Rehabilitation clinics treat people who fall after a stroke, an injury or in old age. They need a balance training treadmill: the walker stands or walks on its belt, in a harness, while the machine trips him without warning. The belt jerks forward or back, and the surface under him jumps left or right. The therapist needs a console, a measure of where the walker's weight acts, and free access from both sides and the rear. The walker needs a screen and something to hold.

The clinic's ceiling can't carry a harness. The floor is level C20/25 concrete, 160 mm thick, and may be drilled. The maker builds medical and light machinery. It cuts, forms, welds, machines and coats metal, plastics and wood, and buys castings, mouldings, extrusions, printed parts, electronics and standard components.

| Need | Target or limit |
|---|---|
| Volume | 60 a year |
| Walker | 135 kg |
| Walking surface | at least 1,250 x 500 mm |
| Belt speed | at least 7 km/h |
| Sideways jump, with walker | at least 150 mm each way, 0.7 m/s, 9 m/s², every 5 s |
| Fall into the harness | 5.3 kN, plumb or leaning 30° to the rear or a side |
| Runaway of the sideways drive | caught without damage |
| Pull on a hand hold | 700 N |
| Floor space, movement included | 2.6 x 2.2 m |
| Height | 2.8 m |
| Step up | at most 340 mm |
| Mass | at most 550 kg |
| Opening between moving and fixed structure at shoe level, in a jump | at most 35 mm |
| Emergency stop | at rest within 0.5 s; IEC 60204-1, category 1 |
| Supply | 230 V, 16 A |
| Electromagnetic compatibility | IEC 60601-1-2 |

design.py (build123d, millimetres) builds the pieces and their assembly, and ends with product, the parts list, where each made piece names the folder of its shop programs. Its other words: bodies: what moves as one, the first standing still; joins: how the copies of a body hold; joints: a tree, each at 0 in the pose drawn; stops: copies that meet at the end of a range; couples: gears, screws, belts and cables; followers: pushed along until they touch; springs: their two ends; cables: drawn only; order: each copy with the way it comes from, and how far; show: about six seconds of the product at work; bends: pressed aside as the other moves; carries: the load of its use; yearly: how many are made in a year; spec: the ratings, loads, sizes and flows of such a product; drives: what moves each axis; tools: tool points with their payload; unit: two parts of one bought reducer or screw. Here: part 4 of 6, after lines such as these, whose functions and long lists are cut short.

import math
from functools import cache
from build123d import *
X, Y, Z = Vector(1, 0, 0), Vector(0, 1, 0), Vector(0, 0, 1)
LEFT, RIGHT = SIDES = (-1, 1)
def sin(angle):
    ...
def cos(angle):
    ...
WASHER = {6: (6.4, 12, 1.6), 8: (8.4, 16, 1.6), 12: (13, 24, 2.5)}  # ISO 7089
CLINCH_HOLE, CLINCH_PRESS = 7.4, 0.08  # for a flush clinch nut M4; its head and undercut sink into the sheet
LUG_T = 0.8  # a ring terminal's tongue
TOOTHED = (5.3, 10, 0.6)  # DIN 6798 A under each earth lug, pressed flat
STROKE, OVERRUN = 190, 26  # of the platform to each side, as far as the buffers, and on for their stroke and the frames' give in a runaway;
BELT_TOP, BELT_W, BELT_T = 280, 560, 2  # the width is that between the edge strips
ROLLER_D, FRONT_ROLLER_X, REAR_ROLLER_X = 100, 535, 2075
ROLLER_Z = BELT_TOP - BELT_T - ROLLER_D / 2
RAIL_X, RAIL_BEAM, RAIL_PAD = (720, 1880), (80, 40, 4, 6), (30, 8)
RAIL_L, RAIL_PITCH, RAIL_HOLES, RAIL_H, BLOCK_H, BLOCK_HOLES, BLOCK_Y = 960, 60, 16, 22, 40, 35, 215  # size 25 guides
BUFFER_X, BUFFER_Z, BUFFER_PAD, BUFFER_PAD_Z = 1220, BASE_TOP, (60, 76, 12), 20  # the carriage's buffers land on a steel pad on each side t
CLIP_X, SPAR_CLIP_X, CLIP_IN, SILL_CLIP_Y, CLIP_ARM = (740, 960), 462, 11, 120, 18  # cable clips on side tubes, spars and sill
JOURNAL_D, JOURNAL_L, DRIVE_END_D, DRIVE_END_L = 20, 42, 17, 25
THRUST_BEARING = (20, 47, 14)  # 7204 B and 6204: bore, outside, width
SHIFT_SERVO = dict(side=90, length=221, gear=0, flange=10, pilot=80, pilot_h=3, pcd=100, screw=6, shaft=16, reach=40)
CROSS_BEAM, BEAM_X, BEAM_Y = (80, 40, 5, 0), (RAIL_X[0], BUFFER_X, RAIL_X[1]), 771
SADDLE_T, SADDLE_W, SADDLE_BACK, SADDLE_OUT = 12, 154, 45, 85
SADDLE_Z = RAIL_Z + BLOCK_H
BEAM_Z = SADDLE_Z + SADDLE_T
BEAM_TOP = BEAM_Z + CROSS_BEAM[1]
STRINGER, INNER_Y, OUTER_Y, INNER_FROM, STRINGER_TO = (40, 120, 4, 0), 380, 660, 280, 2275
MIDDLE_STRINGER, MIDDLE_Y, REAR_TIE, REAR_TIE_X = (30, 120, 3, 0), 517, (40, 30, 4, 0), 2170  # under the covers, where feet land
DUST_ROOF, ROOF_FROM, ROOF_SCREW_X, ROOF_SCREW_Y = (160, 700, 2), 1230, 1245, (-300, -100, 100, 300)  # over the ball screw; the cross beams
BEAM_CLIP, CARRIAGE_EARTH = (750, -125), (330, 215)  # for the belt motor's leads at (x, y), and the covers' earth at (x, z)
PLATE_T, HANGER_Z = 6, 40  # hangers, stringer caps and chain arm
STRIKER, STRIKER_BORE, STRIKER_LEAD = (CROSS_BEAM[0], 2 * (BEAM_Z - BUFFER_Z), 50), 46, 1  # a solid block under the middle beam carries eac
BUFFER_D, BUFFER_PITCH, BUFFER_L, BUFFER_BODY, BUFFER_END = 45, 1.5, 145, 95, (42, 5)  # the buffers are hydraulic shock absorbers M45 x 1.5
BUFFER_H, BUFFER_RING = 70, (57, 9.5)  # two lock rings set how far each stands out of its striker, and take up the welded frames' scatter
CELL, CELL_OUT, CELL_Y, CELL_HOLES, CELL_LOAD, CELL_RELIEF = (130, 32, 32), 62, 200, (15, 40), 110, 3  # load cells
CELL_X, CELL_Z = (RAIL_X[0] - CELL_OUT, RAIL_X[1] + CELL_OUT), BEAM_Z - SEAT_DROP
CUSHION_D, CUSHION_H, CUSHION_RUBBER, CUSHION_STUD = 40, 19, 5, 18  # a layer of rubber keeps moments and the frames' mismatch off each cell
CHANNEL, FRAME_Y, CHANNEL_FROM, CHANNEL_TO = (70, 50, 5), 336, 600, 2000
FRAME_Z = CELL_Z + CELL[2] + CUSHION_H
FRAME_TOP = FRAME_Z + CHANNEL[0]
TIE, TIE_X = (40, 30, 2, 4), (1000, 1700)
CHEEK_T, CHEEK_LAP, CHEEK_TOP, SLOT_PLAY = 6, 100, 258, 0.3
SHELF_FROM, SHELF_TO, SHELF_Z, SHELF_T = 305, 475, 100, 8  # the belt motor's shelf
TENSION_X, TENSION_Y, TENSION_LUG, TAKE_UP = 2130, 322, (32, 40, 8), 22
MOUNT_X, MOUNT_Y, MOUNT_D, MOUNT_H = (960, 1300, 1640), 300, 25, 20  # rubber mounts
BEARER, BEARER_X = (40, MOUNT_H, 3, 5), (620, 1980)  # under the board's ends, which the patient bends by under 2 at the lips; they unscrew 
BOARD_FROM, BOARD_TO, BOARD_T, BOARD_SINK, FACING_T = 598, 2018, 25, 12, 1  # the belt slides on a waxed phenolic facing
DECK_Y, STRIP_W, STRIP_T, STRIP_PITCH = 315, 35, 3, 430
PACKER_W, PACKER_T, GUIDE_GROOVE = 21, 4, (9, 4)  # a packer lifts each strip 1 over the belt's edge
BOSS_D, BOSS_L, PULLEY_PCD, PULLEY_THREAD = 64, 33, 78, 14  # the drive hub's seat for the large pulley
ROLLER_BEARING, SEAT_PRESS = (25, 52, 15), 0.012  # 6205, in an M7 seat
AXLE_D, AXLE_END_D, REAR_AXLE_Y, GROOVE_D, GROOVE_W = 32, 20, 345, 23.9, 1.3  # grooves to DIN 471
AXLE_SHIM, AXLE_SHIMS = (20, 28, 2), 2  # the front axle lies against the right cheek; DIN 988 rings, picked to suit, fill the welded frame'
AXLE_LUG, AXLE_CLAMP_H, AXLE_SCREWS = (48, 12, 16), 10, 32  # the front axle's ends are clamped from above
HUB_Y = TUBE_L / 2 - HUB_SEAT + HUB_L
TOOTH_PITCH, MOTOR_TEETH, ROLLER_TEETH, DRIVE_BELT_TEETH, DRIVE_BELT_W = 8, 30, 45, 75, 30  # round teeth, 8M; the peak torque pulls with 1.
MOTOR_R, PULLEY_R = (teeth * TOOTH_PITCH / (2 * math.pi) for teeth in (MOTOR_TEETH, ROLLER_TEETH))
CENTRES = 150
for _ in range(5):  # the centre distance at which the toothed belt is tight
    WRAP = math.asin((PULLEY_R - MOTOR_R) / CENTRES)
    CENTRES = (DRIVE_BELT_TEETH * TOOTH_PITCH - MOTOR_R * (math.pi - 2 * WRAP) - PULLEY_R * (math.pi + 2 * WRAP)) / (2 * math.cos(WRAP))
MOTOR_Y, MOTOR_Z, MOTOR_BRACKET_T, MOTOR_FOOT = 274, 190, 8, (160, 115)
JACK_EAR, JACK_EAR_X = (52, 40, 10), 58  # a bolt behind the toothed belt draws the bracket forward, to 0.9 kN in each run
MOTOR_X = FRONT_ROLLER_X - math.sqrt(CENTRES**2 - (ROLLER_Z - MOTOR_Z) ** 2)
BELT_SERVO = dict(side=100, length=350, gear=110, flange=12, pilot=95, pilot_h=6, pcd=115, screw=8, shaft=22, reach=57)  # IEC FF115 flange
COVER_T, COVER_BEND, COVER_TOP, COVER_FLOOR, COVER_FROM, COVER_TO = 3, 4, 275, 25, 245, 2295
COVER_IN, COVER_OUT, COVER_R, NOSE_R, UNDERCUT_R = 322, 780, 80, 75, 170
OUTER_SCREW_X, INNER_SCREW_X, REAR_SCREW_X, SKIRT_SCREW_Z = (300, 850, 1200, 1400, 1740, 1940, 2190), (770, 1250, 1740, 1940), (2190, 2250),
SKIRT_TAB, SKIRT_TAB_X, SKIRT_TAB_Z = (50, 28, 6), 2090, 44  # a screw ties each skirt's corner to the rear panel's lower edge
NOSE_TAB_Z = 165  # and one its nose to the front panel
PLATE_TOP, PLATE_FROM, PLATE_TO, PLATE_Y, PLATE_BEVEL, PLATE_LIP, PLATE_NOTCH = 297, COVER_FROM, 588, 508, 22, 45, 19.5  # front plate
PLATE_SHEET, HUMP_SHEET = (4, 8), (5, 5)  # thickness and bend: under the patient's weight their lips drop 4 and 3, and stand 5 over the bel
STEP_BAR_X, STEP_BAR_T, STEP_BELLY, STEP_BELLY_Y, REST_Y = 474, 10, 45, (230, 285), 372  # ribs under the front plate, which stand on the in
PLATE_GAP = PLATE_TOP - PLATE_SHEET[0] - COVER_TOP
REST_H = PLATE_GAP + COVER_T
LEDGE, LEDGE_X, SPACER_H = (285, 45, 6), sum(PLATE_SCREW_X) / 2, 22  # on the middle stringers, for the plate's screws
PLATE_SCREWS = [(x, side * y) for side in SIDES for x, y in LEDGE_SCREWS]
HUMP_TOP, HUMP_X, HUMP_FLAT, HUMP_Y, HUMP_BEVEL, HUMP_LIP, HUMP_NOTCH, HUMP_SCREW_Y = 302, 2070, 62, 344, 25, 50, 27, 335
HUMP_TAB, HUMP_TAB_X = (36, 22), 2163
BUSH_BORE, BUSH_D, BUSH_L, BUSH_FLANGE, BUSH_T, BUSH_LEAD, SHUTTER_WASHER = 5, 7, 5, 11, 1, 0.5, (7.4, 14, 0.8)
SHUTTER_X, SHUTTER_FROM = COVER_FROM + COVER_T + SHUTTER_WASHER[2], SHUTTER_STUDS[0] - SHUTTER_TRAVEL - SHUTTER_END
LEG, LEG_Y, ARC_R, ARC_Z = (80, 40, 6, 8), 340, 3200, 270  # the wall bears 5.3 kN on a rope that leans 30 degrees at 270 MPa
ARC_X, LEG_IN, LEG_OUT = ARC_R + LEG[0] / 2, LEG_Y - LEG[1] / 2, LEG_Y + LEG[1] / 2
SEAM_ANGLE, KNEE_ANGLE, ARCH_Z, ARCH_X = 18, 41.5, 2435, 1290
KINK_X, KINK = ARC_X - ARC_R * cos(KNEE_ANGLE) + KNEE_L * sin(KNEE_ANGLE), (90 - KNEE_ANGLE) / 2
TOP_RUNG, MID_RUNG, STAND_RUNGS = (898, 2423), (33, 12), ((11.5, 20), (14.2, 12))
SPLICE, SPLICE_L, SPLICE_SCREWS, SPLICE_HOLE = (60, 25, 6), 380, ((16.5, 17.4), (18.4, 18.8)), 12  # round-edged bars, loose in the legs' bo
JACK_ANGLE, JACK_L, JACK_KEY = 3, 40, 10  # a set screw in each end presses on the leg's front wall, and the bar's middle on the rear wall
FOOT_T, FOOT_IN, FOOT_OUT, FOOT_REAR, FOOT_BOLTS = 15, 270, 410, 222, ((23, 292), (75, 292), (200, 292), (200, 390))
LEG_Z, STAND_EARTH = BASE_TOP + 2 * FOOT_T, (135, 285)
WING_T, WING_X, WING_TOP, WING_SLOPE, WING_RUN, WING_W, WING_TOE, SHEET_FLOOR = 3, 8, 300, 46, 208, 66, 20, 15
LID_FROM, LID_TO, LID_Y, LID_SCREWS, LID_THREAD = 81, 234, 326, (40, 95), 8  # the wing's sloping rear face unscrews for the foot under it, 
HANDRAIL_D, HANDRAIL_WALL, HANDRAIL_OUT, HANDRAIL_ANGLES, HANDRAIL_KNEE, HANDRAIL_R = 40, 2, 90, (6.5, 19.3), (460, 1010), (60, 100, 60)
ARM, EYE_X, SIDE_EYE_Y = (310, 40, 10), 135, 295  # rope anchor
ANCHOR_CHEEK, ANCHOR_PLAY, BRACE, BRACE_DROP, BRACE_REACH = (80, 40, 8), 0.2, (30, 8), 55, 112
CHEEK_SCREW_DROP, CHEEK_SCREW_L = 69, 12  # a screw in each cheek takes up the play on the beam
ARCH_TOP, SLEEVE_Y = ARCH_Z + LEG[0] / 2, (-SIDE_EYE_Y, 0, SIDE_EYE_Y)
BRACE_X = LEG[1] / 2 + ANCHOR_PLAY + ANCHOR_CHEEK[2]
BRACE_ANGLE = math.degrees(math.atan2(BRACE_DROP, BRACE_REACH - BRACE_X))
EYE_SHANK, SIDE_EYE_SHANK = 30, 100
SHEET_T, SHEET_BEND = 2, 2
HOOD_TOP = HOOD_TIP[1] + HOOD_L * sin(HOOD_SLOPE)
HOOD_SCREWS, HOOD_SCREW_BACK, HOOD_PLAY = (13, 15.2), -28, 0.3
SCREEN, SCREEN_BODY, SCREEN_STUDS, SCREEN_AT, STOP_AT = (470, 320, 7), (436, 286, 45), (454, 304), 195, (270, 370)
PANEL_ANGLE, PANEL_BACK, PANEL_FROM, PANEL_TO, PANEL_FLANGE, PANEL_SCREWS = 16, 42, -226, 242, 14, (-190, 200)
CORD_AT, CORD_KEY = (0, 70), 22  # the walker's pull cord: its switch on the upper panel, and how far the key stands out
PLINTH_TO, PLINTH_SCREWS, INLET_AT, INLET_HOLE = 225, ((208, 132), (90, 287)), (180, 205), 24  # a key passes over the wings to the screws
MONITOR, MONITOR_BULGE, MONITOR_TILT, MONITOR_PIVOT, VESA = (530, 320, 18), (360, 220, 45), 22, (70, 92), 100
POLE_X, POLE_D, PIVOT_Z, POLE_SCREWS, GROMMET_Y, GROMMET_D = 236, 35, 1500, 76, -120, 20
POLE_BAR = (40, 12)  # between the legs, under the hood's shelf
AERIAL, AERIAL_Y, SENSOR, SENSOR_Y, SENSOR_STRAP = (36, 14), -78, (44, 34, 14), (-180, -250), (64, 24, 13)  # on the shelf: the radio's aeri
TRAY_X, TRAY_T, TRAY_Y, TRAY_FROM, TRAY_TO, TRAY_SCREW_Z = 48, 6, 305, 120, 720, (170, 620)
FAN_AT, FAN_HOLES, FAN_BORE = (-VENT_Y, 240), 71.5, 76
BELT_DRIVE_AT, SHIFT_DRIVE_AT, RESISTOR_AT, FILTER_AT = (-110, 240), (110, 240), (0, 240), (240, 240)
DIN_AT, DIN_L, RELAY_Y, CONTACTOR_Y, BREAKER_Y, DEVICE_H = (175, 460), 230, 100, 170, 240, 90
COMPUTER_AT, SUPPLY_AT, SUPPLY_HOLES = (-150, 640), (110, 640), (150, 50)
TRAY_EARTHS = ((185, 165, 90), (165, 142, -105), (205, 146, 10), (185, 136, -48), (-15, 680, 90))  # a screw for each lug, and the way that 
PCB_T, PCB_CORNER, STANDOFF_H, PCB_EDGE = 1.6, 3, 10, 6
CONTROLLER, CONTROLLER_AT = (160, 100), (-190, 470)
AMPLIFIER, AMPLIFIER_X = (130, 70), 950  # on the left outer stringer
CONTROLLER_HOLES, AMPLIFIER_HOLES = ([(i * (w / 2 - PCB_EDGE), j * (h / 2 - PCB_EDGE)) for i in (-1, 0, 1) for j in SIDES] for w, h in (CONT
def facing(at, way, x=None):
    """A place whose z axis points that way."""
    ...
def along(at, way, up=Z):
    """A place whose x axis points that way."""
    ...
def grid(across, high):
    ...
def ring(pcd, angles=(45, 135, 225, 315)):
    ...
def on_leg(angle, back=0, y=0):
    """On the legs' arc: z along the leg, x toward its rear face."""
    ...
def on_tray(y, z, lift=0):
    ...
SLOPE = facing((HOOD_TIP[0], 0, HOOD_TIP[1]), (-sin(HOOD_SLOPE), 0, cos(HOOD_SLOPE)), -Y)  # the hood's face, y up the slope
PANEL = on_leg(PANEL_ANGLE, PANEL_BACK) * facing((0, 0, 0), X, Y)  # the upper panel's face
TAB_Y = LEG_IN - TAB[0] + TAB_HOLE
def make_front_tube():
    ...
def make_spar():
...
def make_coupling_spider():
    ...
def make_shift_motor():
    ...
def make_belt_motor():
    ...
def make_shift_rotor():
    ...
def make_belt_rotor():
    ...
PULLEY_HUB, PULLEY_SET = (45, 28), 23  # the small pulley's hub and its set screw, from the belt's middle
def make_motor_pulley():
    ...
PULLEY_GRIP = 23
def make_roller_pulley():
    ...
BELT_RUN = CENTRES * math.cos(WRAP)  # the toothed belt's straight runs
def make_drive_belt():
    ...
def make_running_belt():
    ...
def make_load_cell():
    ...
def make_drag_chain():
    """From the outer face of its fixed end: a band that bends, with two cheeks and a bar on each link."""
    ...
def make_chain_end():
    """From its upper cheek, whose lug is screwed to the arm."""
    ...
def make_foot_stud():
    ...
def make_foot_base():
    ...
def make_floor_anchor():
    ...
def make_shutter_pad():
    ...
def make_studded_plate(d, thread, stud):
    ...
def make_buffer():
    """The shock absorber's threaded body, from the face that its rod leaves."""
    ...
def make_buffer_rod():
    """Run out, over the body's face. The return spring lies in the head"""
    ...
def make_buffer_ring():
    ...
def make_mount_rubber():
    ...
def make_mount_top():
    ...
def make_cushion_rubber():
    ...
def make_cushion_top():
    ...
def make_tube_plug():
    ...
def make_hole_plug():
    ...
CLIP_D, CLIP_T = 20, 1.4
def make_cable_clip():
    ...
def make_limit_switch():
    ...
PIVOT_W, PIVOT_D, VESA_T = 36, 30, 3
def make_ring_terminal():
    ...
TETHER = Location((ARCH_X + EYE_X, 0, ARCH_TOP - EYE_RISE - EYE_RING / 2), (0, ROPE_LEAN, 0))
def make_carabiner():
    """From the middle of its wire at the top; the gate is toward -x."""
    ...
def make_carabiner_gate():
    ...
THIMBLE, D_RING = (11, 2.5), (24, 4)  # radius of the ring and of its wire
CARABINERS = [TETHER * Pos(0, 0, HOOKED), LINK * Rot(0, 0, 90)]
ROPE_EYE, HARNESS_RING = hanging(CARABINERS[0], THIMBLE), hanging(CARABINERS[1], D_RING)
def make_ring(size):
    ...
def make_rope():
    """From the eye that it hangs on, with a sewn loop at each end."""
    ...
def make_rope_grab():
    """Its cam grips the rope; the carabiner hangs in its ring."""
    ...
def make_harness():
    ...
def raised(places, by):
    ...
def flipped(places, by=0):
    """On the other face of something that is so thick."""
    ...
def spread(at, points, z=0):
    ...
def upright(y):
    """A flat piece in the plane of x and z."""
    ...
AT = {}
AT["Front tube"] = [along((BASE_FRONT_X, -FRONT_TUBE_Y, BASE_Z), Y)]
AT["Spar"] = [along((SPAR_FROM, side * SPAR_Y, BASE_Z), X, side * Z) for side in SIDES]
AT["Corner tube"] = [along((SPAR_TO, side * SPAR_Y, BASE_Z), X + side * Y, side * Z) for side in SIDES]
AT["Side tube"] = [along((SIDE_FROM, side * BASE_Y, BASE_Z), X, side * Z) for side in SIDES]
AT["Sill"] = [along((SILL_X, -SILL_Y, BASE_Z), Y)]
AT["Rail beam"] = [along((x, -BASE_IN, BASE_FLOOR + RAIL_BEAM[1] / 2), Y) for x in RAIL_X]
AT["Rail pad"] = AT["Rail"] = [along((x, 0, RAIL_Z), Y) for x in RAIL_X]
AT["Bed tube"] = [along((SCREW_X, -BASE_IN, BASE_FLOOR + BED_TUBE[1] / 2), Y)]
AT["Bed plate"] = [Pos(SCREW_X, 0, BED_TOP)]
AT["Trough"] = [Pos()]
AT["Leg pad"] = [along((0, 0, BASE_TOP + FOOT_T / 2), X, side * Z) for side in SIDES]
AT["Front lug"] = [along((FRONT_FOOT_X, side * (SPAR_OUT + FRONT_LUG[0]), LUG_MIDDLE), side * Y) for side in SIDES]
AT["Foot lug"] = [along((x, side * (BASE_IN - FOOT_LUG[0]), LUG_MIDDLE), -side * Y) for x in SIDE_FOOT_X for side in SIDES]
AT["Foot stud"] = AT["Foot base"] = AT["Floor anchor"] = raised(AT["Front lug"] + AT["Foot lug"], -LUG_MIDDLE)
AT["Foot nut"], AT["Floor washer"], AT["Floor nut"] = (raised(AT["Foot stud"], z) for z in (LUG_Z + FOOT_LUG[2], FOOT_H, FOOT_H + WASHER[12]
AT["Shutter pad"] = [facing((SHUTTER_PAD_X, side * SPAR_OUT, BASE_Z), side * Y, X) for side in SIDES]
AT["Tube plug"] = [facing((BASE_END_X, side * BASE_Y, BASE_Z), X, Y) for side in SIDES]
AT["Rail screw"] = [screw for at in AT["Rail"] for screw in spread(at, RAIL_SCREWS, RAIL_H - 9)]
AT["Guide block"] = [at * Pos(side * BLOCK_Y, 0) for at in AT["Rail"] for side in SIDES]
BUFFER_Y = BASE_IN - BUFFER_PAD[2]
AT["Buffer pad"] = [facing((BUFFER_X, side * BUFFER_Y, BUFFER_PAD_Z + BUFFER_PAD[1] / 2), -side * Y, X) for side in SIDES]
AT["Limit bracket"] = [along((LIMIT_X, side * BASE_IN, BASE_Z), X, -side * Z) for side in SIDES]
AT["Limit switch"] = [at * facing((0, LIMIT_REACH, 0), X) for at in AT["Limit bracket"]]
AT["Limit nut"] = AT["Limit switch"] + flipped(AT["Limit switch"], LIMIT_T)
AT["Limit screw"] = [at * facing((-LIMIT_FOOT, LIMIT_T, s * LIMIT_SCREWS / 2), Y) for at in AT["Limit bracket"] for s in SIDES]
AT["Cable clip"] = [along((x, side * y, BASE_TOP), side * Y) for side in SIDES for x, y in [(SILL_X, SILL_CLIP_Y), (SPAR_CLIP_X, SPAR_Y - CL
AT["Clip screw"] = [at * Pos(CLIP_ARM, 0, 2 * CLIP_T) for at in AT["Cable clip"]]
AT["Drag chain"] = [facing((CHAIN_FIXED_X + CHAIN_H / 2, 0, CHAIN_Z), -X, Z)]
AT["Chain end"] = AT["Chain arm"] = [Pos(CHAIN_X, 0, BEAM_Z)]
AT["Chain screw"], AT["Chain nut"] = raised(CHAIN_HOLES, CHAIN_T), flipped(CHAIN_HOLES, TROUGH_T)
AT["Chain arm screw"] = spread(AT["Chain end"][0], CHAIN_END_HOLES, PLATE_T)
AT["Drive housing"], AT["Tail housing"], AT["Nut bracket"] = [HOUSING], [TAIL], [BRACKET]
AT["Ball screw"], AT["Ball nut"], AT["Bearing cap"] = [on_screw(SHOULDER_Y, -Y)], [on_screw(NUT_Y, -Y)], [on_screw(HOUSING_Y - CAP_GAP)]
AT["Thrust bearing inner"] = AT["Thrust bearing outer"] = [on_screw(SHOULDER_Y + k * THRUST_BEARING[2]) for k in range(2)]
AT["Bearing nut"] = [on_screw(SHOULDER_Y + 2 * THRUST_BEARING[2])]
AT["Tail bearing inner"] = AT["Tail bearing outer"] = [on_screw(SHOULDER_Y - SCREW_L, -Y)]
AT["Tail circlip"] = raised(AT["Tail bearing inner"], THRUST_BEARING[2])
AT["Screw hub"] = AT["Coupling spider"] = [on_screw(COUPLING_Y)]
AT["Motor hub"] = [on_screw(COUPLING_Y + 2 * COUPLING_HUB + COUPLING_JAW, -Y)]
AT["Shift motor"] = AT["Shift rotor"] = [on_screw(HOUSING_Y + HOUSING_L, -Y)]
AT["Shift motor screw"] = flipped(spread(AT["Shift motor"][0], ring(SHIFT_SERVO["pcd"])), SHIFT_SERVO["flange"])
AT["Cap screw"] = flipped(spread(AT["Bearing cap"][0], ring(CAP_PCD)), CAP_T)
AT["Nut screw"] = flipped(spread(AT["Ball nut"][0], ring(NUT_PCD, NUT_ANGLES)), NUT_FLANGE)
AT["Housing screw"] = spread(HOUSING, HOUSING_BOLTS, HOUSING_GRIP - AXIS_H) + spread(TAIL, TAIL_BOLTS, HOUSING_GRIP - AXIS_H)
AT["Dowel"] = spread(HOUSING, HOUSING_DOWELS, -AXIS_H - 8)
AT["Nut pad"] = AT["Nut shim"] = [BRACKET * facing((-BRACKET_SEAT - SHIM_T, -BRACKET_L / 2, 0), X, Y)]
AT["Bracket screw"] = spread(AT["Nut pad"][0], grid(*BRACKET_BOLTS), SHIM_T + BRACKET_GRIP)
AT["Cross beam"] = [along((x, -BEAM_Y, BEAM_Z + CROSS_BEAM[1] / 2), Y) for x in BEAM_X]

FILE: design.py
AT["Saddle"] = [along((x, side * SADDLE_Y, SADDLE_Z), way * X) for x, way in zip(RAIL_X, SIDES) for side in SIDES]
AT["Block screw"] = [screw for at in AT["Guide block"] for screw in spread(at, grid(BLOCK_HOLES, BLOCK_HOLES), BLOCK_H + SADDLE_T)]
AT["Striker"] = [facing((BUFFER_X, side * (BUFFER_Y - BUFFER_H - STROKE), BUFFER_Z), side * Y, X) for side in SIDES]
AT["Buffer"] = AT["Buffer rod"] = raised(AT["Striker"], BUFFER_H - BUFFER_L + BUFFER_BODY)
AT["Buffer ring"] = AT["Striker"] + flipped(AT["Striker"], STRIKER[2])
AT["Hanger"] = [facing((x, side * BEAM_Y, 0), side * Y, -side * X) for x in BEAM_X for side in SIDES]
AT["Inner stringer"], AT["Middle stringer"], AT["Outer stringer"] = (
    [Pos(x, side * y, STRINGER_Z) for side in SIDES] for x, y in ((INNER_FROM, INNER_Y), (OUTER_FROM, MIDDLE_Y), (OUTER_FROM, OUTER_Y)))
AT["Stringer cap"] = [facing((OUTER_FROM - PLATE_T, side * y, STRINGER_Z), -X, -Y) for y in (OUTER_Y, MIDDLE_Y) for side in SIDES]
LEDGE_TOP = COVER_TOP + PLATE_GAP - SPACER_H
AT["Plate ledge"] = [along((LEDGE_X, side * LEDGE_Y, LEDGE_TOP), side * X) for side in SIDES]
AT["Rear tie"] = [along((REAR_TIE_X, -TIE_Y, COVER_TOP - COVER_T - REAR_TIE[1] / 2), Y)]
AT["Beam clip"] = [along((*BEAM_CLIP, BEAM_Z), Y, -Z)]
AT["Beam clip screw"] = [AT["Beam clip"][0] * Pos(CLIP_ARM, 0, 2 * CLIP_T)]
AT["Carriage earth washer"] = [facing((CARRIAGE_EARTH[0], -TIE_Y, CARRIAGE_EARTH[1]), Y, X)]
AT["Dust roof"] = [Pos(ROOF_FROM, 0, BEAM_TOP)]
AT["Roof screw"] = spread(AT["Dust roof"][0], ROOF_SCREWS, DUST_ROOF[2])
AT["Load cell"] = [along((x, side * CELL_Y, CELL_Z), side * Y) for x in CELL_X for side in SIDES]
AT["Cell screw"] = [at * Pos(x, 0, CELL[2]) for at in AT["Load cell"] for x in CELL_HOLES]
AT["Cushion plate"] = AT["Cushion rubber"] = AT["Cushion top"] = [at * Pos(CELL_LOAD, 0, CELL[2]) for at in AT["Load cell"]]
AT["Post screw"] = raised(AT["Cushion top"], CUSHION_H + CHANNEL[2])
AT["Overload screw"] = flipped(AT["Cushion plate"], CELL[2] - CELL_RELIEF + 0.5 + 16)  # set 0.5 under the cell's free end with a feeler
AMPLIFIER_SEAT = facing((AMPLIFIER_X, -OUTER_Y - STRINGER[0] / 2, STRINGER_Z), -Y, X)
AT["Amplifier board"] = raised([AMPLIFIER_SEAT], STANDOFF_H)
AT["Amplifier standoff"] = spread(AMPLIFIER_SEAT, AMPLIFIER_HOLES)
AT["Amplifier screw"] = raised(AT["Amplifier standoff"], STANDOFF_H + PCB_T)

# Belt unit
CHEEK_Y, BELT_MIDDLE = FRAME_Y + CHEEK_T / 2, HUB_Y + BOSS_L / 2
AT["Channel"] = [along((x, side * FRAME_Y, FRAME_Z + CHANNEL[0] / 2), side * X, -side * Y) for side, x in zip(SIDES, (CHANNEL_TO, CHANNEL_FROM))]
AT["Tie"] = [along((x, -FRAME_Y, FRAME_Z - TIE[1] / 2), Y) for x in TIE_X]
AT["Front cheek"], AT["Rear cheek"] = ([upright(side * CHEEK_Y) * Pos(x, ROLLER_Z) for side in SIDES] for x in (FRONT_ROLLER_X, REAR_ROLLER_X))
AT["Motor shelf"] = [Pos(SHELF_FROM, 0, SHELF_Z)]
AT["Tension bolt"] = [facing((TENSION_X + TENSION_LUG[2], side * TENSION_Y, ROLLER_Z), X, side * Y) for side in SIDES]
AT["Jack bolt"], AT["Jack ear"] = ([facing((x, TENSION_Y, MOTOR_Z), -X, Y)] for x in (SHELF_FROM, MOTOR_X - JACK_EAR_X))
AT["Tension lug"] = AT["Tension bolt"] + AT["Jack bolt"]
AT["Tension nut"] = flipped(AT["Tension bolt"], TENSION_LUG[2])  # a collar that turns with its bolt
AT["Mount plate"] = AT["Mount rubber"] = AT["Mount top"] = spread(Pos(0, 0, FRAME_TOP), MOUNTS)
AT["Mount nut"] = flipped(AT["Mount plate"], CHANNEL[2])
AT["Deck facing"] = [Pos(BOARD_FROM, 0, BELT_TOP - BELT_T)]
AT["Deck board"] = raised(AT["Deck facing"], -FACING_T)
BOARD_TOP = BELT_TOP - BELT_T - FACING_T
AT["Bearer"] = [along((x, -DECK_Y, FRAME_TOP + BEARER[1] / 2), Y) for x in BEARER_X]
AT["Deck washer"] = spread(Pos(0, 0, BOARD_TOP - BOARD_SINK), MOUNTS + BEARER_SCREWS)
AT["Deck screw"], AT["Bearer screw"] = (spread(Pos(0, 0, BOARD_TOP - BOARD_SINK + WASHER[6][2]), points) for points in (MOUNTS, BEARER_SCREWS))
AT["Strip packer"] = [along((x, side * (DECK_Y - PACKER_W / 2), BOARD_TOP), side * X) for side, x in zip(SIDES, (STRIP_TO, STRIP_FROM))]
AT["Edge strip"] = raised(AT["Strip packer"], PACKER_T + STRIP_T)
AT["Strip screw"] = spread(Pos(0, 0, BOARD_TOP + PACKER_T + STRIP_T), STRIP_SCREWS)
AT["Running belt"] = [Pos((FRONT_ROLLER_X + REAR_ROLLER_X) / 2, 0, ROLLER_Z)]
FRONT_ROLLER, REAR_ROLLER = (facing((x, 0, ROLLER_Z), Y, X) for x in (FRONT_ROLLER_X, REAR_ROLLER_X))
DRIVE_BELT = facing((MOTOR_X, BELT_MIDDLE, MOTOR_Z), Y, (FRONT_ROLLER_X - MOTOR_X, 0, ROLLER_Z - MOTOR_Z))
SMALL_PULLEY = DRIVE_BELT * Rot(0, 0, 90 + math.degrees(WRAP + TOOTH_PITCH / 2 / MOTOR_R))  # turned so that the belt's teeth lie in the grooves
LARGE_PULLEY = DRIVE_BELT * Pos(CENTRES, 0) * Rot(0, 0, 90 + math.degrees(WRAP + (BELT_RUN - TOOTH_PITCH / 2) / PULLEY_R))
AT["Roller tube"], AT["Front axle"], AT["Rear axle"] = [FRONT_ROLLER, REAR_ROLLER], [FRONT_ROLLER], [REAR_ROLLER]
AT["Drive hub"] = raised([LARGE_PULLEY], BOSS_L / 2)
AT["Roller hub"] = flipped([FRONT_ROLLER, REAR_ROLLER], HUB_Y) + raised([REAR_ROLLER], HUB_Y)
AT["Roller circlip"] = AT["Drive hub"] + AT["Roller hub"]
AT["Roller bearing inner"] = AT["Roller bearing outer"] = raised(AT["Roller circlip"], -ROLLER_BEARING[2])
AT["Axle shim"] = [at for k in range(AXLE_SHIMS) for at in flipped([FRONT_ROLLER], LEFT_STEP + k * AXLE_SHIM[2])]
AT["Axle lug"] = [Pos(FRONT_ROLLER_X, side * (FRONT_AXLE_Y - AXLE_LUG[1] / 2), ROLLER_Z - AXLE_END_D / 2) for side in SIDES]
AT["Axle clamp"] = raised(AT["Axle lug"], AXLE_END_D)
AT["Axle screw"] = [at * Pos(s * AXLE_SCREWS / 2, 0, AXLE_CLAMP_H) for at in AT["Axle clamp"] for s in SIDES]
AT["Roller pulley"], AT["Motor pulley"], AT["Drive belt"] = [LARGE_PULLEY], [SMALL_PULLEY], [DRIVE_BELT]
AT["Pulley screw"] = spread(LARGE_PULLEY, ring(PULLEY_PCD), PULLEY_GRIP - BOSS_L / 2)
AT["Pulley set screw"] = [SMALL_PULLEY * facing((0, BELT_SERVO["shaft"] / 2 + 6, -PULLEY_SET), Y)]
AT["Motor bracket"] = [Pos(MOTOR_X, MOTOR_Y, MOTOR_Z)]
AT["Belt motor"] = [facing((MOTOR_X, MOTOR_Y, MOTOR_Z), Y, X)]
AT["Belt rotor"] = raised([SMALL_PULLEY], MOTOR_Y - BELT_MIDDLE)
AT["Key"] = raised(AT["Belt rotor"], KEY_AT)
AT["Belt motor screw"] = flipped(spread(AT["Belt motor"][0], ring(BELT_SERVO["pcd"])), BELT_SERVO["flange"])
AT["Motor washer"] = spread(Pos(0, 0, SHELF_Z + SHELF_T + MOTOR_BRACKET_T), MOTOR_BOLTS)
AT["Motor bolt"] = raised(AT["Motor washer"], WASHER[8][2])
AT["Belt guard"], AT["Guard screw"] = [Pos()], raised(GUARD_HOLES, SHEET_T)
AT["Platform earth washer"] = [Location((*at, SHELF_Z + SHELF_T), turn) for at, turn in zip(SHELF_EARTHS, (0, -90))]

# Platform covers
AT["Left cover"] = AT["Right cover"] = AT["Rear panel"] = AT["Front panel"] = [Pos()]
AT["Front plate"], AT["Hump"] = [Pos(PLATE_FROM, 0, PLATE_TOP)], [Pos(HUMP_X, 0, HUMP_TOP)]
AT["Cover screw"] = ([Pos(x, side * y, COVER_TOP) for side in SIDES for x, y in COVER_SCREWS + [(x, INNER_Y) for x in REAR_SCREW_X]]
                     + [facing((x, side * COVER_OUT, z), side * Y) for side in SIDES for x, z in SKIRT_SCREWS])
AT["Front panel screw"], AT["Shutter stud"] = FRONT_PANEL_HOLES, SHUTTER_HOLES
AT["Shutter washer"], AT["Shutter bush"], AT["Shutter nut"] = (raised(SHUTTER_HOLES, COVER_T + z) for z in (0, BUSH_L - BUSH_T, BUSH_L))
AT["Left shutter"] = AT["Right shutter"] = [Pos()]
AT["Shutter spring"] = [facing((SPRING_X, -SHUTTER_FROM, SPRING_Z), Y)]
SKIRT_TAB_Y = COVER_OUT - COVER_T - SKIRT_TAB[2] / 2
AT["Skirt tab"], AT["Nose tab"] = ([upright(side * SKIRT_TAB_Y) * Pos(at) for side in SIDES] for at in ((SKIRT_TAB_X, SKIRT_TAB_Z), (NOSE_TAB_X, NOSE_TAB_Z)))
AT["Step bar"] = [facing((STEP_BAR_X, 0, COVER_TOP + PLATE_GAP), X, Y)]
AT["Plate rest"] = [Pos(REST_FROM, side * REST_Y, COVER_TOP + PLATE_GAP - REST_H / 2) for side in SIDES]
AT["Plate spacer"], AT["Hump spacer"] = spread(Pos(0, 0, LEDGE_TOP), PLATE_SCREWS), spread(Pos(0, 0, COVER_TOP), HUMP_SCREWS)
AT["Plate screw"], AT["Hump screw"] = spread(Pos(0, 0, PLATE_TOP), PLATE_SCREWS), spread(Pos(0, 0, HUMP_TOP), HUMP_SCREWS)
AT["Hump tab screw"] = [Pos(HUMP_TAB_X, 0, COVER_TOP + HUMP_SHEET[0])]
AT["Clinch nut"] = flipped(AT["Hump spacer"])
AT["Hole plug"] = [facing((COVER_TO, side * TENSION_Y, ROLLER_Z), X) for side in SIDES]

# Stand and arch
for side, hand in zip(SIDES, ("Left", "Right")):
    AT[f"{hand} lower leg"] = AT[f"{hand} upper leg"] = [Pos(0, side * LEG_Y)]
    AT[f"{hand} top beam"] = [Pos(KINK_X, side * LEG_Y, ARCH_Z)]
    AT[f"{hand} wing"] = [Pos(WING_X, side * WING_Y, WING_TOP)]
    AT[f"{hand} wing lid"] = [LID]
    AT[f"{hand} handrail"] = [Pos(0, side * LEG_OUT)]
AT["Foot plate"] = [along((0, 0, LEG_Z - FOOT_T / 2), X, side * Z) for side in SIDES]
AT["Stand washer"] = [Pos(x, side * y, LEG_Z) for side in SIDES for x, y in FOOT_BOLTS]
AT["Stand screw"] = raised(AT["Stand washer"], WASHER[12][2])
AT["Stand earth washer"] = [Location((*STAND_EARTH, LEG_Z), -90)]
AT["Gusset"] = [upright(side * LEG_Y) * Pos(LEG[0], LEG_Z) for side in SIDES]
AT["Lid screw"] = spread(LID, [(s, side * LEG_Y) for side in SIDES for s in LID_SCREWS], COVER_T)
AT["Wing web"] = [along((WING_X + WING_W, side * WING_Y, LEG_Z), (WEB_RUN.X, side * WEB_RUN.Y, 0), (side * WEB_RUN.Y, -WEB_RUN.X, 0)) * Pos(0, 0, -side * WING_T / 2) for side in SIDES]
AT["Stand rung"] = [on_leg(angle, back, -LEG_IN) * Rot(0, 0, 90) for angle, back in STAND_RUNGS]
AT["Splice bar"] = [on_leg(SEAM_ANGLE, 0, side * (LEG_IN + LEG[2] + SPLICE[1] / 2)) * upright(0) for side in SIDES]
AT["Splice screw"] = [on_inner_face(a, 0, side, side * LEG_Y) for pair in SPLICE_SCREWS for side in SIDES for a in pair]
AT["Splice set screw"] = [bar * jack for bar in AT["Splice bar"] for jack in JACKS]
AT["Knee"] = [on_leg(KNEE_ANGLE, 0, side * LEG_Y) * along((0, 0, 0), Z, -X) for side in SIDES]
AT["Rear beam"] = [along((ARCH_X, -LEG_Y, ARCH_Z), Y)]
AT["Sleeve"] = [Pos(ARCH_X, y, ARCH_Z) for y in SLEEVE_Y]
AT["Pole bar"] = [along((POLE_X, 0, HOOD_TOP - SHEET_T - POLE_BAR[1] / 2), Y)]
AT["Rung"] = [on_leg(*MID_RUNG, -LEG_IN) * Rot(0, 0, 90), along((TOP_RUNG[0], -LEG_IN, TOP_RUNG[1]), Y)]
AT["Handrail plug"] = [on_leg(a, 0, side * LEG_OUT) * facing((0, 0, 0), side * Y) for side in SIDES for a in HANDRAIL_ANGLES]
AT["Handrail screw"] = flipped(AT["Handrail plug"], LEG[2])
AT["Anchor arm"] = [Pos(ARCH_X, 0, ARCH_TOP)]
AT["Anchor cheek"] = [along((ARCH_X + s * (BRACE_X - ANCHOR_CHEEK[2] / 2), 0, ARCH_TOP), -Z, X) for s in SIDES]
AT["Anchor brace"] = [along((ARCH_X + s * BRACE_X, 0, ARCH_TOP - BRACE_DROP), (s * cos(BRACE_ANGLE), 0, sin(BRACE_ANGLE)), (-s * sin(BRACE_ANGLE), 0, cos(BRACE_ANGLE))) for s in SIDES]
AT["Anchor bolt"] = raised(AT["Anchor arm"], ARM[2])
AT["Anchor nut"] = flipped(AT["Anchor arm"], LEG[0])
AT["Cheek screw"] = [facing((ARCH_X + s * (LEG[1] / 2 + CHEEK_SCREW_L), 0, ARCH_TOP - CHEEK_SCREW_DROP), s * X, Y) for s in SIDES]
AT["Eye bolt"] = [facing((ARCH_X + s * EYE_X, 0, ARCH_TOP), -Z, Y) for s in SIDES]
AT["Eye bolt nut"] = flipped(AT["Eye bolt"], ARM[2])
AT["Side eye nut"] = [Pos(ARCH_X, side * SIDE_EYE_Y, ARCH_TOP) for side in SIDES]
AT["Side eye"] = flipped(AT["Side eye nut"], LEG[0])
AT["Carabiner"] = AT["Carabiner gate"] = CARABINERS
AT["Rope"] = AT["Rope grab"] = [TETHER]
AT["Rope thimble"], AT["Harness"], AT["Harness ring"] = [ROPE_EYE], [Pos()], [HARNESS_RING]

# Console
TRAY_TABS = [facing((TRAY_X - TRAY_T, side * TAB_Y, z), X, side * Y) for side in SIDES for z in TRAY_SCREW_Z]
SIDE_TABS = [at * facing((0, side * LEG_IN, 0), side * Y, foot) for side in SIDES  # the first stands on the foot plate, and the others lie on the leg
             for at, foot in zip([Pos(x, 0, z) for x, z in PLINTH_SCREWS] + COWL_HOLES, (-Z, -X, -X, -X))]
PANEL_TABS = [PANEL * along((side * TAB_Y, y, -SHEET_T), side * X) for y in PANEL_SCREWS for side in SIDES]
AT["Tab"] = FRONT_TABS + TRAY_TABS + SIDE_TABS + PANEL_TABS
AT["Front cover"] = AT["Plinth"] = AT["Cowl skin"] = [Pos()]
AT["Hood"], AT["Upper panel"], AT["Tray"] = [SLOPE], [PANEL], [on_tray(0, 0)]
AT["Cowl cheek"] = [upright(side * (LEG_IN + SHEET_T / 2)) for side in SIDES]
AT["Front cover screw"], AT["Panel screw"], AT["Tray screw"] = raised(FRONT_TABS, SHEET_T), raised(PANEL_TABS, SHEET_T), raised(TRAY_TABS, TRAY_T)
AT["Plinth screw"], AT["Cowl screw"] = (raised([SIDE_TABS[k + first] for k in (0, 1, 4, 5)], SHEET_T) for first in (0, 2))
AT["Hood screw"] = raised([on_inner_face(a, HOOD_SCREW_BACK, side, side * LEG_Y) for side in SIDES for a in HOOD_SCREWS], SHEET_T + HOOD_PLAY)
AT["Finger guard"] = [Pos(PLINTH_TO, side * (LEG_IN - 8), LEG_Z + 2) for side in SIDES]
AT["Mains inlet"] = [facing((INLET_AT[0], LEG_IN + SHEET_T, INLET_AT[1]), Y)]
AT["Inlet nut"] = flipped(AT["Mains inlet"], SHEET_T)
AT["Touchscreen"] = [SLOPE * Pos(0, SCREEN_AT)]
AT["Touchscreen glass"] = raised(AT["Touchscreen"], SCREEN[2])
AT["Touchscreen nut"] = flipped(spread(AT["Touchscreen"][0], grid(*SCREEN_STUDS)), SHEET_T)
STOP, CORD = SLOPE * Pos(STOP_AT), PANEL * Pos(CORD_AT)
for unit, head, at in (("Stop", "Stop head", STOP), ("Cord", "Cord key", CORD), ("Reset", "Reset button", RESET), ("Switch", "Switch knob", SWITCH)):
    AT[f"{unit} barrel"] = AT[f"{unit} contacts"] = AT[head] = [at]
    AT[f"{unit} nut"] = flipped([at], SHEET_T + 0.03)
AT["Grommet"] = [Pos(POLE_X, GROMMET_Y, HOOD_TOP)]
AT["Aerial"] = [Pos(POLE_X, AERIAL_Y, HOOD_TOP)]
AT["Leg sensor"] = [along((POLE_X, y, HOOD_TOP), Y) for y in SENSOR_Y]
AT["Monitor pole"] = [Pos(POLE_X, 0, HOOD_TOP)]
AT["Pole screw"] = raised([Pos(at) for at in POLE_BOLTS], 5)
MONITOR_FACE = facing((POLE_X, 0, PIVOT_Z), (cos(MONITOR_TILT), 0, sin(MONITOR_TILT)), Y) * Pos(0, *MONITOR_PIVOT)
AT["Monitor"] = AT["Monitor glass"] = AT["Tilt head"] = [MONITOR_FACE]
AT["Monitor screw"] = flipped(spread(MONITOR_FACE, grid(VESA, VESA)), MONITOR_BULGE[2] + VESA_T)

# Electrics
AT["Belt drive"], AT["Shift drive"], AT["Braking resistor"], AT["Mains filter"] = ([on_tray(*at)] for at in (BELT_DRIVE_AT, SHIFT_DRIVE_AT, RESISTOR_AT, FILTER_AT))
AT["Computer"], AT["Power supply"], AT["DIN rail"] = [on_tray(*COMPUTER_AT) * Rot(0, 0, 90)], [on_tray(*SUPPLY_AT)], [on_tray(*DIN_AT)]
AT["Unit screw"], AT["DIN rail screw"] = raised(UNIT_EARS, 3), raised(DIN_HOLES, 1)
AT["Supply screw"] = flipped(spread(AT["Power supply"][0], grid(*SUPPLY_HOLES)), TRAY_T)
AT["Safety relay"], AT["Contactor"], AT["Breaker"] = ([on_tray(y, DIN_AT[1])] for y in (RELAY_Y, CONTACTOR_Y, BREAKER_Y))
AT["Fan frame"] = AT["Fan rotor"] = [on_tray(*FAN_AT)]
AT["Fan screw"] = spread(AT["Fan frame"][0], grid(FAN_HOLES, FAN_HOLES), 25)
AT["Controller board"] = [on_tray(*CONTROLLER_AT, STANDOFF_H)]
AT["Controller standoff"] = spread(on_tray(*CONTROLLER_AT), CONTROLLER_HOLES)
AT["Controller screw"] = raised(AT["Controller standoff"], STANDOFF_H + PCB_T)
AT["Tray earth washer"] = [on_tray(y, z) * Rot(0, 0, turn) for y, z, turn in TRAY_EARTHS]
AT["Panel earth stud"] = flipped(PANEL_EARTHS)
AT["Panel earth washer"] = raised(AT["Panel earth stud"], SHEET_T)
EARTHS = {"Tray": "screw", "Platform": "screw", "Carriage": "screw", "Stand": "screw", "Panel": "nut"}
for place, fastener in EARTHS.items():
    AT[f"{place} earth lug"] = raised(AT[f"{place} earth washer"], TOOTHED[2])
    AT[f"{place} earth {fastener}"] = raised(AT[f"{place} earth lug"], LUG_T)


if __name__ == "__main__":
    assembly = Compound(children=[
        *[at * make_front_tube() for at in AT["Front tube"]],  # Front tube
        *[at * make_spar() for at in AT["Spar"]],  # Spar
        *[at * make_corner_tube() for at in AT["Corner tube"]],  # Corner tube
        *[at * make_side_tube() for at in AT["Side tube"]],  # Side tube
        *[at * make_sill() for at in AT["Sill"]],  # Sill
        *[at * make_rail_beam() for at in AT["Rail beam"]],  # Rail beam
        *[at * make_rail_pad() for at in AT["Rail pad"]],  # Rail pad
        *[at * make_bed_tube() for at in AT["Bed tube"]],  # Bed tube
        *[at * make_bed_plate() for at in AT["Bed plate"]],  # Bed plate
        *[at * make_trough() for at in AT["Trough"]],  # Trough
        *[at * make_leg_pad() for at in AT["Leg pad"]],  # Leg pad
        *[at * make_foot_lug() for at in AT["Foot lug"]],  # Foot lug
        *[at * make_front_lug() for at in AT["Front lug"]],  # Front lug
        *[at * make_buffer_pad() for at in AT["Buffer pad"]],  # Buffer pad
        *[at * make_foot_stud() for at in AT["Foot stud"]],  # Foot stud
        *[at * make_foot_base() for at in AT["Foot base"]],  # Foot base
        *[at * make_nut(24) for at in AT["Foot nut"]],  # Foot nut
        *[at * make_floor_anchor() for at in AT["Floor anchor"]],  # Floor anchor
        *[at * make_washer(*WASHER[12]) for at in AT["Floor washer"]],  # Floor washer
        *[at * make_nut(12) for at in AT["Floor nut"]],  # Floor nut
        *[at * make_shutter_pad() for at in AT["Shutter pad"]],  # Shutter pad
        *[at * make_tube_plug() for at in AT["Tube plug"]],  # Tube plug
        *[at * make_rail() for at in AT["Rail"]],  # Rail
        *[at * make_cap_screw(6, 20) for at in AT["Rail screw"]],  # Rail screw
        *[at * make_guide_block() for at in AT["Guide block"]],  # Guide block
        *[at * make_limit_bracket() for at in AT["Limit bracket"]],  # Limit bracket
        *[at * make_limit_switch() for at in AT["Limit switch"]],  # Limit switch
        *[at * make_nut(12, 15, 2.5) for at in AT["Limit nut"]],  # Limit nut
        *[at * make_button_screw(4, 8) for at in AT["Limit screw"]],  # Limit screw
        *[at * make_cable_clip() for at in AT["Cable clip"]],  # Cable clip
        *[at * make_button_screw(4, 8) for at in AT["Clip screw"]],  # Clip screw
        *[at * make_drag_chain() for at in AT["Drag chain"]],  # Drag chain
        *[at * make_chain_end() for at in AT["Chain end"]],  # Chain end
        *[at * make_button_screw(3, 8) for at in AT["Chain screw"]],  # Chain screw
        *[at * make_nut(3) for at in AT["Chain nut"]],  # Chain nut
        *[at * make_button_screw(5, 16) for at in AT["Chain arm screw"]],  # Chain arm screw
        *[at * make_drive_housing() for at in AT["Drive housing"]],  # Drive housing
        *[at * make_tail_housing() for at in AT["Tail housing"]],  # Tail housing
        *[at * make_nut_bracket() for at in AT["Nut bracket"]],  # Nut bracket
        *[at * make_ball_screw() for at in AT["Ball screw"]],  # Ball screw
        *[at * make_ball_nut() for at in AT["Ball nut"]],  # Ball nut
        *[at * make_bearing_cap() for at in AT["Bearing cap"]],  # Bearing cap
        *[at * make_bearing_ring(THRUST_BEARING, False) for at in AT["Thrust bearing inner"]],  # Thrust bearing inner
        *[at * make_bearing_ring(THRUST_BEARING, True) for at in AT["Thrust bearing outer"]],  # Thrust bearing outer
        *[at * make_bearing_nut() for at in AT["Bearing nut"]],  # Bearing nut
        *[at * make_bearing_ring(THRUST_BEARING, False) for at in AT["Tail bearing inner"]],  # Tail bearing inner
        *[at * make_bearing_ring(THRUST_BEARING, True) for at in AT["Tail bearing outer"]],  # Tail bearing outer
        *[at * make_circlip(19, 4, 2.6, 3.6) for at in AT["Tail circlip"]],  # Tail circlip
        *[at * make_coupling_hub(DRIVE_END_D) for at in AT["Screw hub"]],  # Screw hub
        *[at * make_coupling_spider() for at in AT["Coupling spider"]],  # Coupling spider
        *[at * make_coupling_hub(SHIFT_SERVO["shaft"]) for at in AT["Motor hub"]],  # Motor hub
        *[at * make_shift_motor() for at in AT["Shift motor"]],  # Shift motor
        *[at * make_shift_rotor() for at in AT["Shift rotor"]],  # Shift rotor
        *[at * make_cap_screw(6, 20) for at in AT["Shift motor screw"]],  # Shift motor screw
        *[at * make_cap_screw(5, 20) for at in AT["Cap screw"]],  # Cap screw
        *[at * make_cap_screw(6, 25) for at in AT["Nut screw"]],  # Nut screw
        *[at * make_cap_screw(8, 80) for at in AT["Housing screw"]],  # Housing screw
        *[at * make_dowel() for at in AT["Dowel"]],  # Dowel
        *[at * make_nut_pad() for at in AT["Nut pad"]],  # Nut pad
        *[at * make_nut_shim() for at in AT["Nut shim"]],  # Nut shim
        *[at * make_cap_screw(8, 80) for at in AT["Bracket screw"]],  # Bracket screw
        *[at * make_cross_beam() for at in AT["Cross beam"]],  # Cross beam
        *[at * make_saddle() for at in AT["Saddle"]],  # Saddle
        *[at * make_cap_screw(6, 18) for at in AT["Block screw"]],  # Block screw
        *[at * make_striker() for at in AT["Striker"]],  # Striker
        *[at * make_buffer() for at in AT["Buffer"]],  # Buffer
        *[at * make_buffer_rod() for at in AT["Buffer rod"]],  # Buffer rod
        *[at * make_buffer_ring() for at in AT["Buffer ring"]],  # Buffer ring
        *[at * make_hanger() for at in AT["Hanger"]],  # Hanger
        *[at * make_inner_stringer() for at in AT["Inner stringer"]],  # Inner stringer
        *[at * make_middle_stringer() for at in AT["Middle stringer"]],  # Middle stringer
        *[at * make_outer_stringer() for at in AT["Outer stringer"]],  # Outer stringer
        *[at * make_stringer_cap() for at in AT["Stringer cap"]],  # Stringer cap
        *[at * make_plate_ledge() for at in AT["Plate ledge"]],  # Plate ledge

        *[at * make_rear_tie() for at in AT["Rear tie"]],  # Rear tie
        *[at * make_dust_roof() for at in AT["Dust roof"]],  # Dust roof
        *[at * make_button_screw(4, 8) for at in AT["Roof screw"]],  # Roof screw
        *[at * make_cable_clip() for at in AT["Beam clip"]],  # Beam clip
        *[at * make_button_screw(4, 8) for at in AT["Beam clip screw"]],  # Beam clip screw
        *[at * make_washer(*TOOTHED) for at in AT["Carriage earth washer"]],  # Carriage earth washer
        *[at * make_ring_terminal() for at in AT["Carriage earth lug"]],  # Carriage earth lug
        *[at * make_button_screw(5, 8) for at in AT["Carriage earth screw"]],  # Carriage earth screw
        *[at * make_chain_arm() for at in AT["Chain arm"]],  # Chain arm
        *[at * make_load_cell() for at in AT["Load cell"]],  # Load cell
        *[at * make_cap_screw(8, 45) for at in AT["Cell screw"]],  # Cell screw
        *[at * make_studded_plate(CUSHION_D, 10, CUSHION_STUD) for at in AT["Cushion plate"]],  # Cushion plate
        *[at * make_cushion_rubber() for at in AT["Cushion rubber"]],  # Cushion rubber
        *[at * make_cushion_top() for at in AT["Cushion top"]],  # Cushion top
        *[at * make_cap_screw(10, 16) for at in AT["Post screw"]],  # Post screw
        *[at * make_set_screw(8, 16) for at in AT["Overload screw"]],  # Overload screw
        *[at * make_amplifier_board() for at in AT["Amplifier board"]],  # Amplifier board
        *[at * make_standoff() for at in AT["Amplifier standoff"]],  # Amplifier standoff
        *[at * make_button_screw(3, 6) for at in AT["Amplifier screw"]],  # Amplifier screw
        *[at * make_channel() for at in AT["Channel"]],  # Channel
        *[at * make_tie() for at in AT["Tie"]],  # Tie
        *[at * make_front_cheek() for at in AT["Front cheek"]],  # Front cheek
        *[at * make_rear_cheek() for at in AT["Rear cheek"]],  # Rear cheek
        *[at * make_motor_shelf() for at in AT["Motor shelf"]],  # Motor shelf
        *[at * make_tension_lug() for at in AT["Tension lug"]],  # Tension lug
        *[at * make_hex_bolt(10, 80) for at in AT["Tension bolt"]],  # Tension bolt
        *[at * make_nut(10, collar=3) for at in AT["Tension nut"]],  # Tension nut
        *[at * make_studded_plate(MOUNT_D, 6, 18) for at in AT["Mount plate"]],  # Mount plate
        *[at * make_mount_rubber() for at in AT["Mount rubber"]],  # Mount rubber
        *[at * make_mount_top() for at in AT["Mount top"]],  # Mount top
        *[at * make_nut(6, collar=1.8) for at in AT["Mount nut"]],  # Mount nut
        *[at * make_bearer() for at in AT["Bearer"]],  # Bearer
        *[at * make_deck_board() for at in AT["Deck board"]],  # Deck board
        *[at * make_deck_facing() for at in AT["Deck facing"]],  # Deck facing
        *[at * make_washer(*WASHER[6]) for at in AT["Deck washer"]],  # Deck washer
        *[at * make_cap_screw(6, 20) for at in AT["Deck screw"]],  # Deck screw
        *[at * make_cap_screw(6, 45) for at in AT["Bearer screw"]],  # Bearer screw
        *[at * make_strip_packer() for at in AT["Strip packer"]],  # Strip packer
        *[at * make_edge_strip() for at in AT["Edge strip"]],  # Edge strip
        *[at * make_wood_screw() for at in AT["Strip screw"]],  # Strip screw
        *[at * make_running_belt() for at in AT["Running belt"]],  # Running belt
        *[at * make_roller_tube() for at in AT["Roller tube"]],  # Roller tube
        *[at * make_front_axle() for at in AT["Front axle"]],  # Front axle
        *[at * make_rear_axle() for at in AT["Rear axle"]],  # Rear axle
        *[at * make_drive_hub() for at in AT["Drive hub"]],  # Drive hub
        *[at * make_roller_hub() for at in AT["Roller hub"]],  # Roller hub
        *[at * make_circlip(GROOVE_D, 4.4, 3, 4.2) for at in AT["Roller circlip"]],  # Roller circlip
        *[at * make_bearing_ring(ROLLER_BEARING, False) for at in AT["Roller bearing inner"]],  # Roller bearing inner
        *[at * make_bearing_ring(ROLLER_BEARING, True) for at in AT["Roller bearing outer"]],  # Roller bearing outer
        *[at * make_washer(AXLE_SHIM[0] + 0.1, *AXLE_SHIM[1:]) for at in AT["Axle shim"]],  # Axle shim
        *[at * make_axle_lug() for at in AT["Axle lug"]],  # Axle lug
        *[at * make_axle_clamp() for at in AT["Axle clamp"]],  # Axle clamp
        *[at * make_cap_screw(6, 45) for at in AT["Axle screw"]],  # Axle screw
        *[at * make_roller_pulley() for at in AT["Roller pulley"]],  # Roller pulley
        *[at * make_motor_pulley() for at in AT["Motor pulley"]],  # Motor pulley
        *[at * make_drive_belt() for at in AT["Drive belt"]],  # Drive belt
        *[at * make_cap_screw(6, 35) for at in AT["Pulley screw"]],  # Pulley screw
        *[at * make_set_screw(5, 6) for at in AT["Pulley set screw"]],  # Pulley set screw
        *[at * make_motor_bracket() for at in AT["Motor bracket"]],  # Motor bracket
        *[at * make_jack_ear() for at in AT["Jack ear"]],  # Jack ear
        *[at * make_hex_bolt(10, 35) for at in AT["Jack bolt"]],  # Jack bolt
        *[at * make_belt_motor() for at in AT["Belt motor"]],  # Belt motor
        *[at * make_belt_rotor() for at in AT["Belt rotor"]],  # Belt rotor
        *[at * make_key() for at in AT["Key"]],  # Key
        *[at * make_cap_screw(8, 20) for at in AT["Belt motor screw"]],  # Belt motor screw
        *[at * make_washer(*WASHER[8]) for at in AT["Motor washer"]],  # Motor washer
        *[at * make_hex_bolt(8, 20) for at in AT["Motor bolt"]],  # Motor bolt
        *[at * make_belt_guard() for at in AT["Belt guard"]],  # Belt guard
        *[at * make_button_screw(5, 8) for at in AT["Guard screw"]],  # Guard screw
        *[at * make_washer(*TOOTHED) for at in AT["Platform earth washer"]],  # Platform earth washer
        *[at * make_ring_terminal() for at in AT["Platform earth lug"]],  # Platform earth lug
        *[at * make_button_screw(5, 8) for at in AT["Platform earth screw"]],  # Platform earth screw
        *[at * make_left_cover() for at in AT["Left cover"]],  # Left cover
        *[at * make_right_cover() for at in AT["Right cover"]],  # Right cover
        *[at * make_rear_panel() for at in AT["Rear panel"]],  # Rear panel
        *[at * make_skirt_tab() for at in AT["Skirt tab"]],  # Skirt tab
        *[at * make_front_panel() for at in AT["Front panel"]],  # Front panel
        *[at * make_skirt_tab() for at in AT["Nose tab"]],  # Nose tab
        *[at * make_left_shutter() for at in AT["Left shutter"]],  # Left shutter
        *[at * make_right_shutter() for at in AT["Right shutter"]],  # Right shutter
        *[at * make_shutter_spring() for at in AT["Shutter spring"]],  # Shutter spring
        *[at * make_clinch_stud(16) for at in AT["Shutter stud"]],  # Shutter stud
        *[at * make_washer(*SHUTTER_WASHER) for at in AT["Shutter washer"]],  # Shutter washer
        *[at * make_shutter_bush() for at in AT["Shutter bush"]],  # Shutter bush
        *[at * make_nut(5, collar=1.5) for at in AT["Shutter nut"]],  # Shutter nut
        *[at * make_front_plate() for at in AT["Front plate"]],  # Front plate
        *[at * make_hump() for at in AT["Hump"]],  # Hump
        *[at * make_countersunk_screw(8) for at in AT["Cover screw"]],  # Cover screw
        *[at * make_button_screw(5, 8) for at in AT["Front panel screw"]],  # Front panel screw
        *[at * make_step_bar() for at in AT["Step bar"]],  # Step bar
        *[at * make_plate_rest() for at in AT["Plate rest"]],  # Plate rest
        *[at * make_washer(4.3, 8, SPACER_H) for at in AT["Plate spacer"]],  # Plate spacer
        *[at * make_washer(4.3, 8, HUMP_TOP - HUMP_SHEET[0] - COVER_TOP) for at in AT["Hump spacer"]],  # Hump spacer
        *[at * make_countersunk_screw(35) for at in AT["Plate screw"]],  # Plate screw
        *[at * make_countersunk_screw(35) for at in AT["Hump screw"]],  # Hump screw
        *[at * make_button_screw(4, 12) for at in AT["Hump tab screw"]],  # Hump tab screw
        *[at * make_washer(4, CLINCH_HOLE + CLINCH_PRESS, COVER_T) for at in AT["Clinch nut"]],  # Clinch nut
        *[at * make_hole_plug() for at in AT["Hole plug"]],  # Hole plug
        *[at * make_left_lower_leg() for at in AT["Left lower leg"]],  # Left lower leg
        *[at * make_right_lower_leg() for at in AT["Right lower leg"]],  # Right lower leg
        *[at * make_left_upper_leg() for at in AT["Left upper leg"]],  # Left upper leg
        *[at * make_right_upper_leg() for at in AT["Right upper leg"]],  # Right upper leg
        *[at * make_left_top_beam() for at in AT["Left top beam"]],  # Left top beam
        *[at * make_right_top_beam() for at in AT["Right top beam"]],  # Right top beam
        *[at * make_left_wing() for at in AT["Left wing"]],  # Left wing
        *[at * make_right_wing() for at in AT["Right wing"]],  # Right wing
        *[at * make_left_wing_lid() for at in AT["Left wing lid"]],  # Left wing lid
        *[at * make_right_wing_lid() for at in AT["Right wing lid"]],  # Right wing lid
        *[at * make_countersunk_screw(8) for at in AT["Lid screw"]],  # Lid screw
        *[at * make_left_handrail() for at in AT["Left handrail"]],  # Left handrail
        *[at * make_right_handrail() for at in AT["Right handrail"]],  # Right handrail
        *[at * make_foot_plate() for at in AT["Foot plate"]],  # Foot plate
        *[at * make_gusset() for at in AT["Gusset"]],  # Gusset
        *[at * make_washer(*WASHER[12]) for at in AT["Stand washer"]],  # Stand washer
        *[at * make_cap_screw(12, 30) for at in AT["Stand screw"]],  # Stand screw
        *[at * make_washer(*TOOTHED) for at in AT["Stand earth washer"]],  # Stand earth washer
        *[at * make_ring_terminal() for at in AT["Stand earth lug"]],  # Stand earth lug
        *[at * make_button_screw(5, 8) for at in AT["Stand earth screw"]],  # Stand earth screw
        *[at * make_wing_web() for at in AT["Wing web"]],  # Wing web
        *[at * make_stand_rung() for at in AT["Stand rung"]],  # Stand rung
        *[at * make_splice_bar() for at in AT["Splice bar"]],  # Splice bar
        *[at * make_cap_screw(10, 25) for at in AT["Splice screw"]],  # Splice screw
        *[at * make_set_screw(16, JACK_L) for at in AT["Splice set screw"]],  # Splice set screw
        *[at * make_knee() for at in AT["Knee"]],  # Knee
        *[at * make_rear_beam() for at in AT["Rear beam"]],  # Rear beam
        *[at * make_sleeve() for at in AT["Sleeve"]],  # Sleeve
        *[at * make_pole_bar() for at in AT["Pole bar"]],  # Pole bar
        *[at * make_rung() for at in AT["Rung"]],  # Rung
        *[at * make_handrail_plug() for at in AT["Handrail plug"]],  # Handrail plug
        *[at * make_cap_screw(10, 25) for at in AT["Handrail screw"]],  # Handrail screw
        *[at * make_anchor_arm() for at in AT["Anchor arm"]],  # Anchor arm
        *[at * make_anchor_cheek() for at in AT["Anchor cheek"]],  # Anchor cheek
        *[at * make_anchor_brace() for at in AT["Anchor brace"]],  # Anchor brace
        *[at * make_cap_screw(12, 110) for at in AT["Anchor bolt"]],  # Anchor bolt
        *[at * make_nut(12, collar=3.6) for at in AT["Anchor nut"]],  # Anchor nut
        *[at * make_hex_bolt(8, CHEEK_SCREW_L) for at in AT["Cheek screw"]],  # Cheek screw
        *[at * make_eye(EYE_SHANK) for at in AT["Eye bolt"]],  # Eye bolt
        *[at * make_nut(12, collar=3.6) for at in AT["Eye bolt nut"]],  # Eye bolt nut
        *[at * make_eye(SIDE_EYE_SHANK) for at in AT["Side eye"]],  # Side eye
        *[at * make_nut(12, collar=3.6) for at in AT["Side eye nut"]],  # Side eye nut
        *[at * make_carabiner() for at in AT["Carabiner"]],  # Carabiner
        *[at * make_carabiner_gate() for at in AT["Carabiner gate"]],  # Carabiner gate
        *[at * make_rope() for at in AT["Rope"]],  # Rope
        *[at * make_ring(THIMBLE) for at in AT["Rope thimble"]],  # Rope thimble
        *[at * make_rope_grab() for at in AT["Rope grab"]],  # Rope grab
        *[at * make_harness() for at in AT["Harness"]],  # Harness
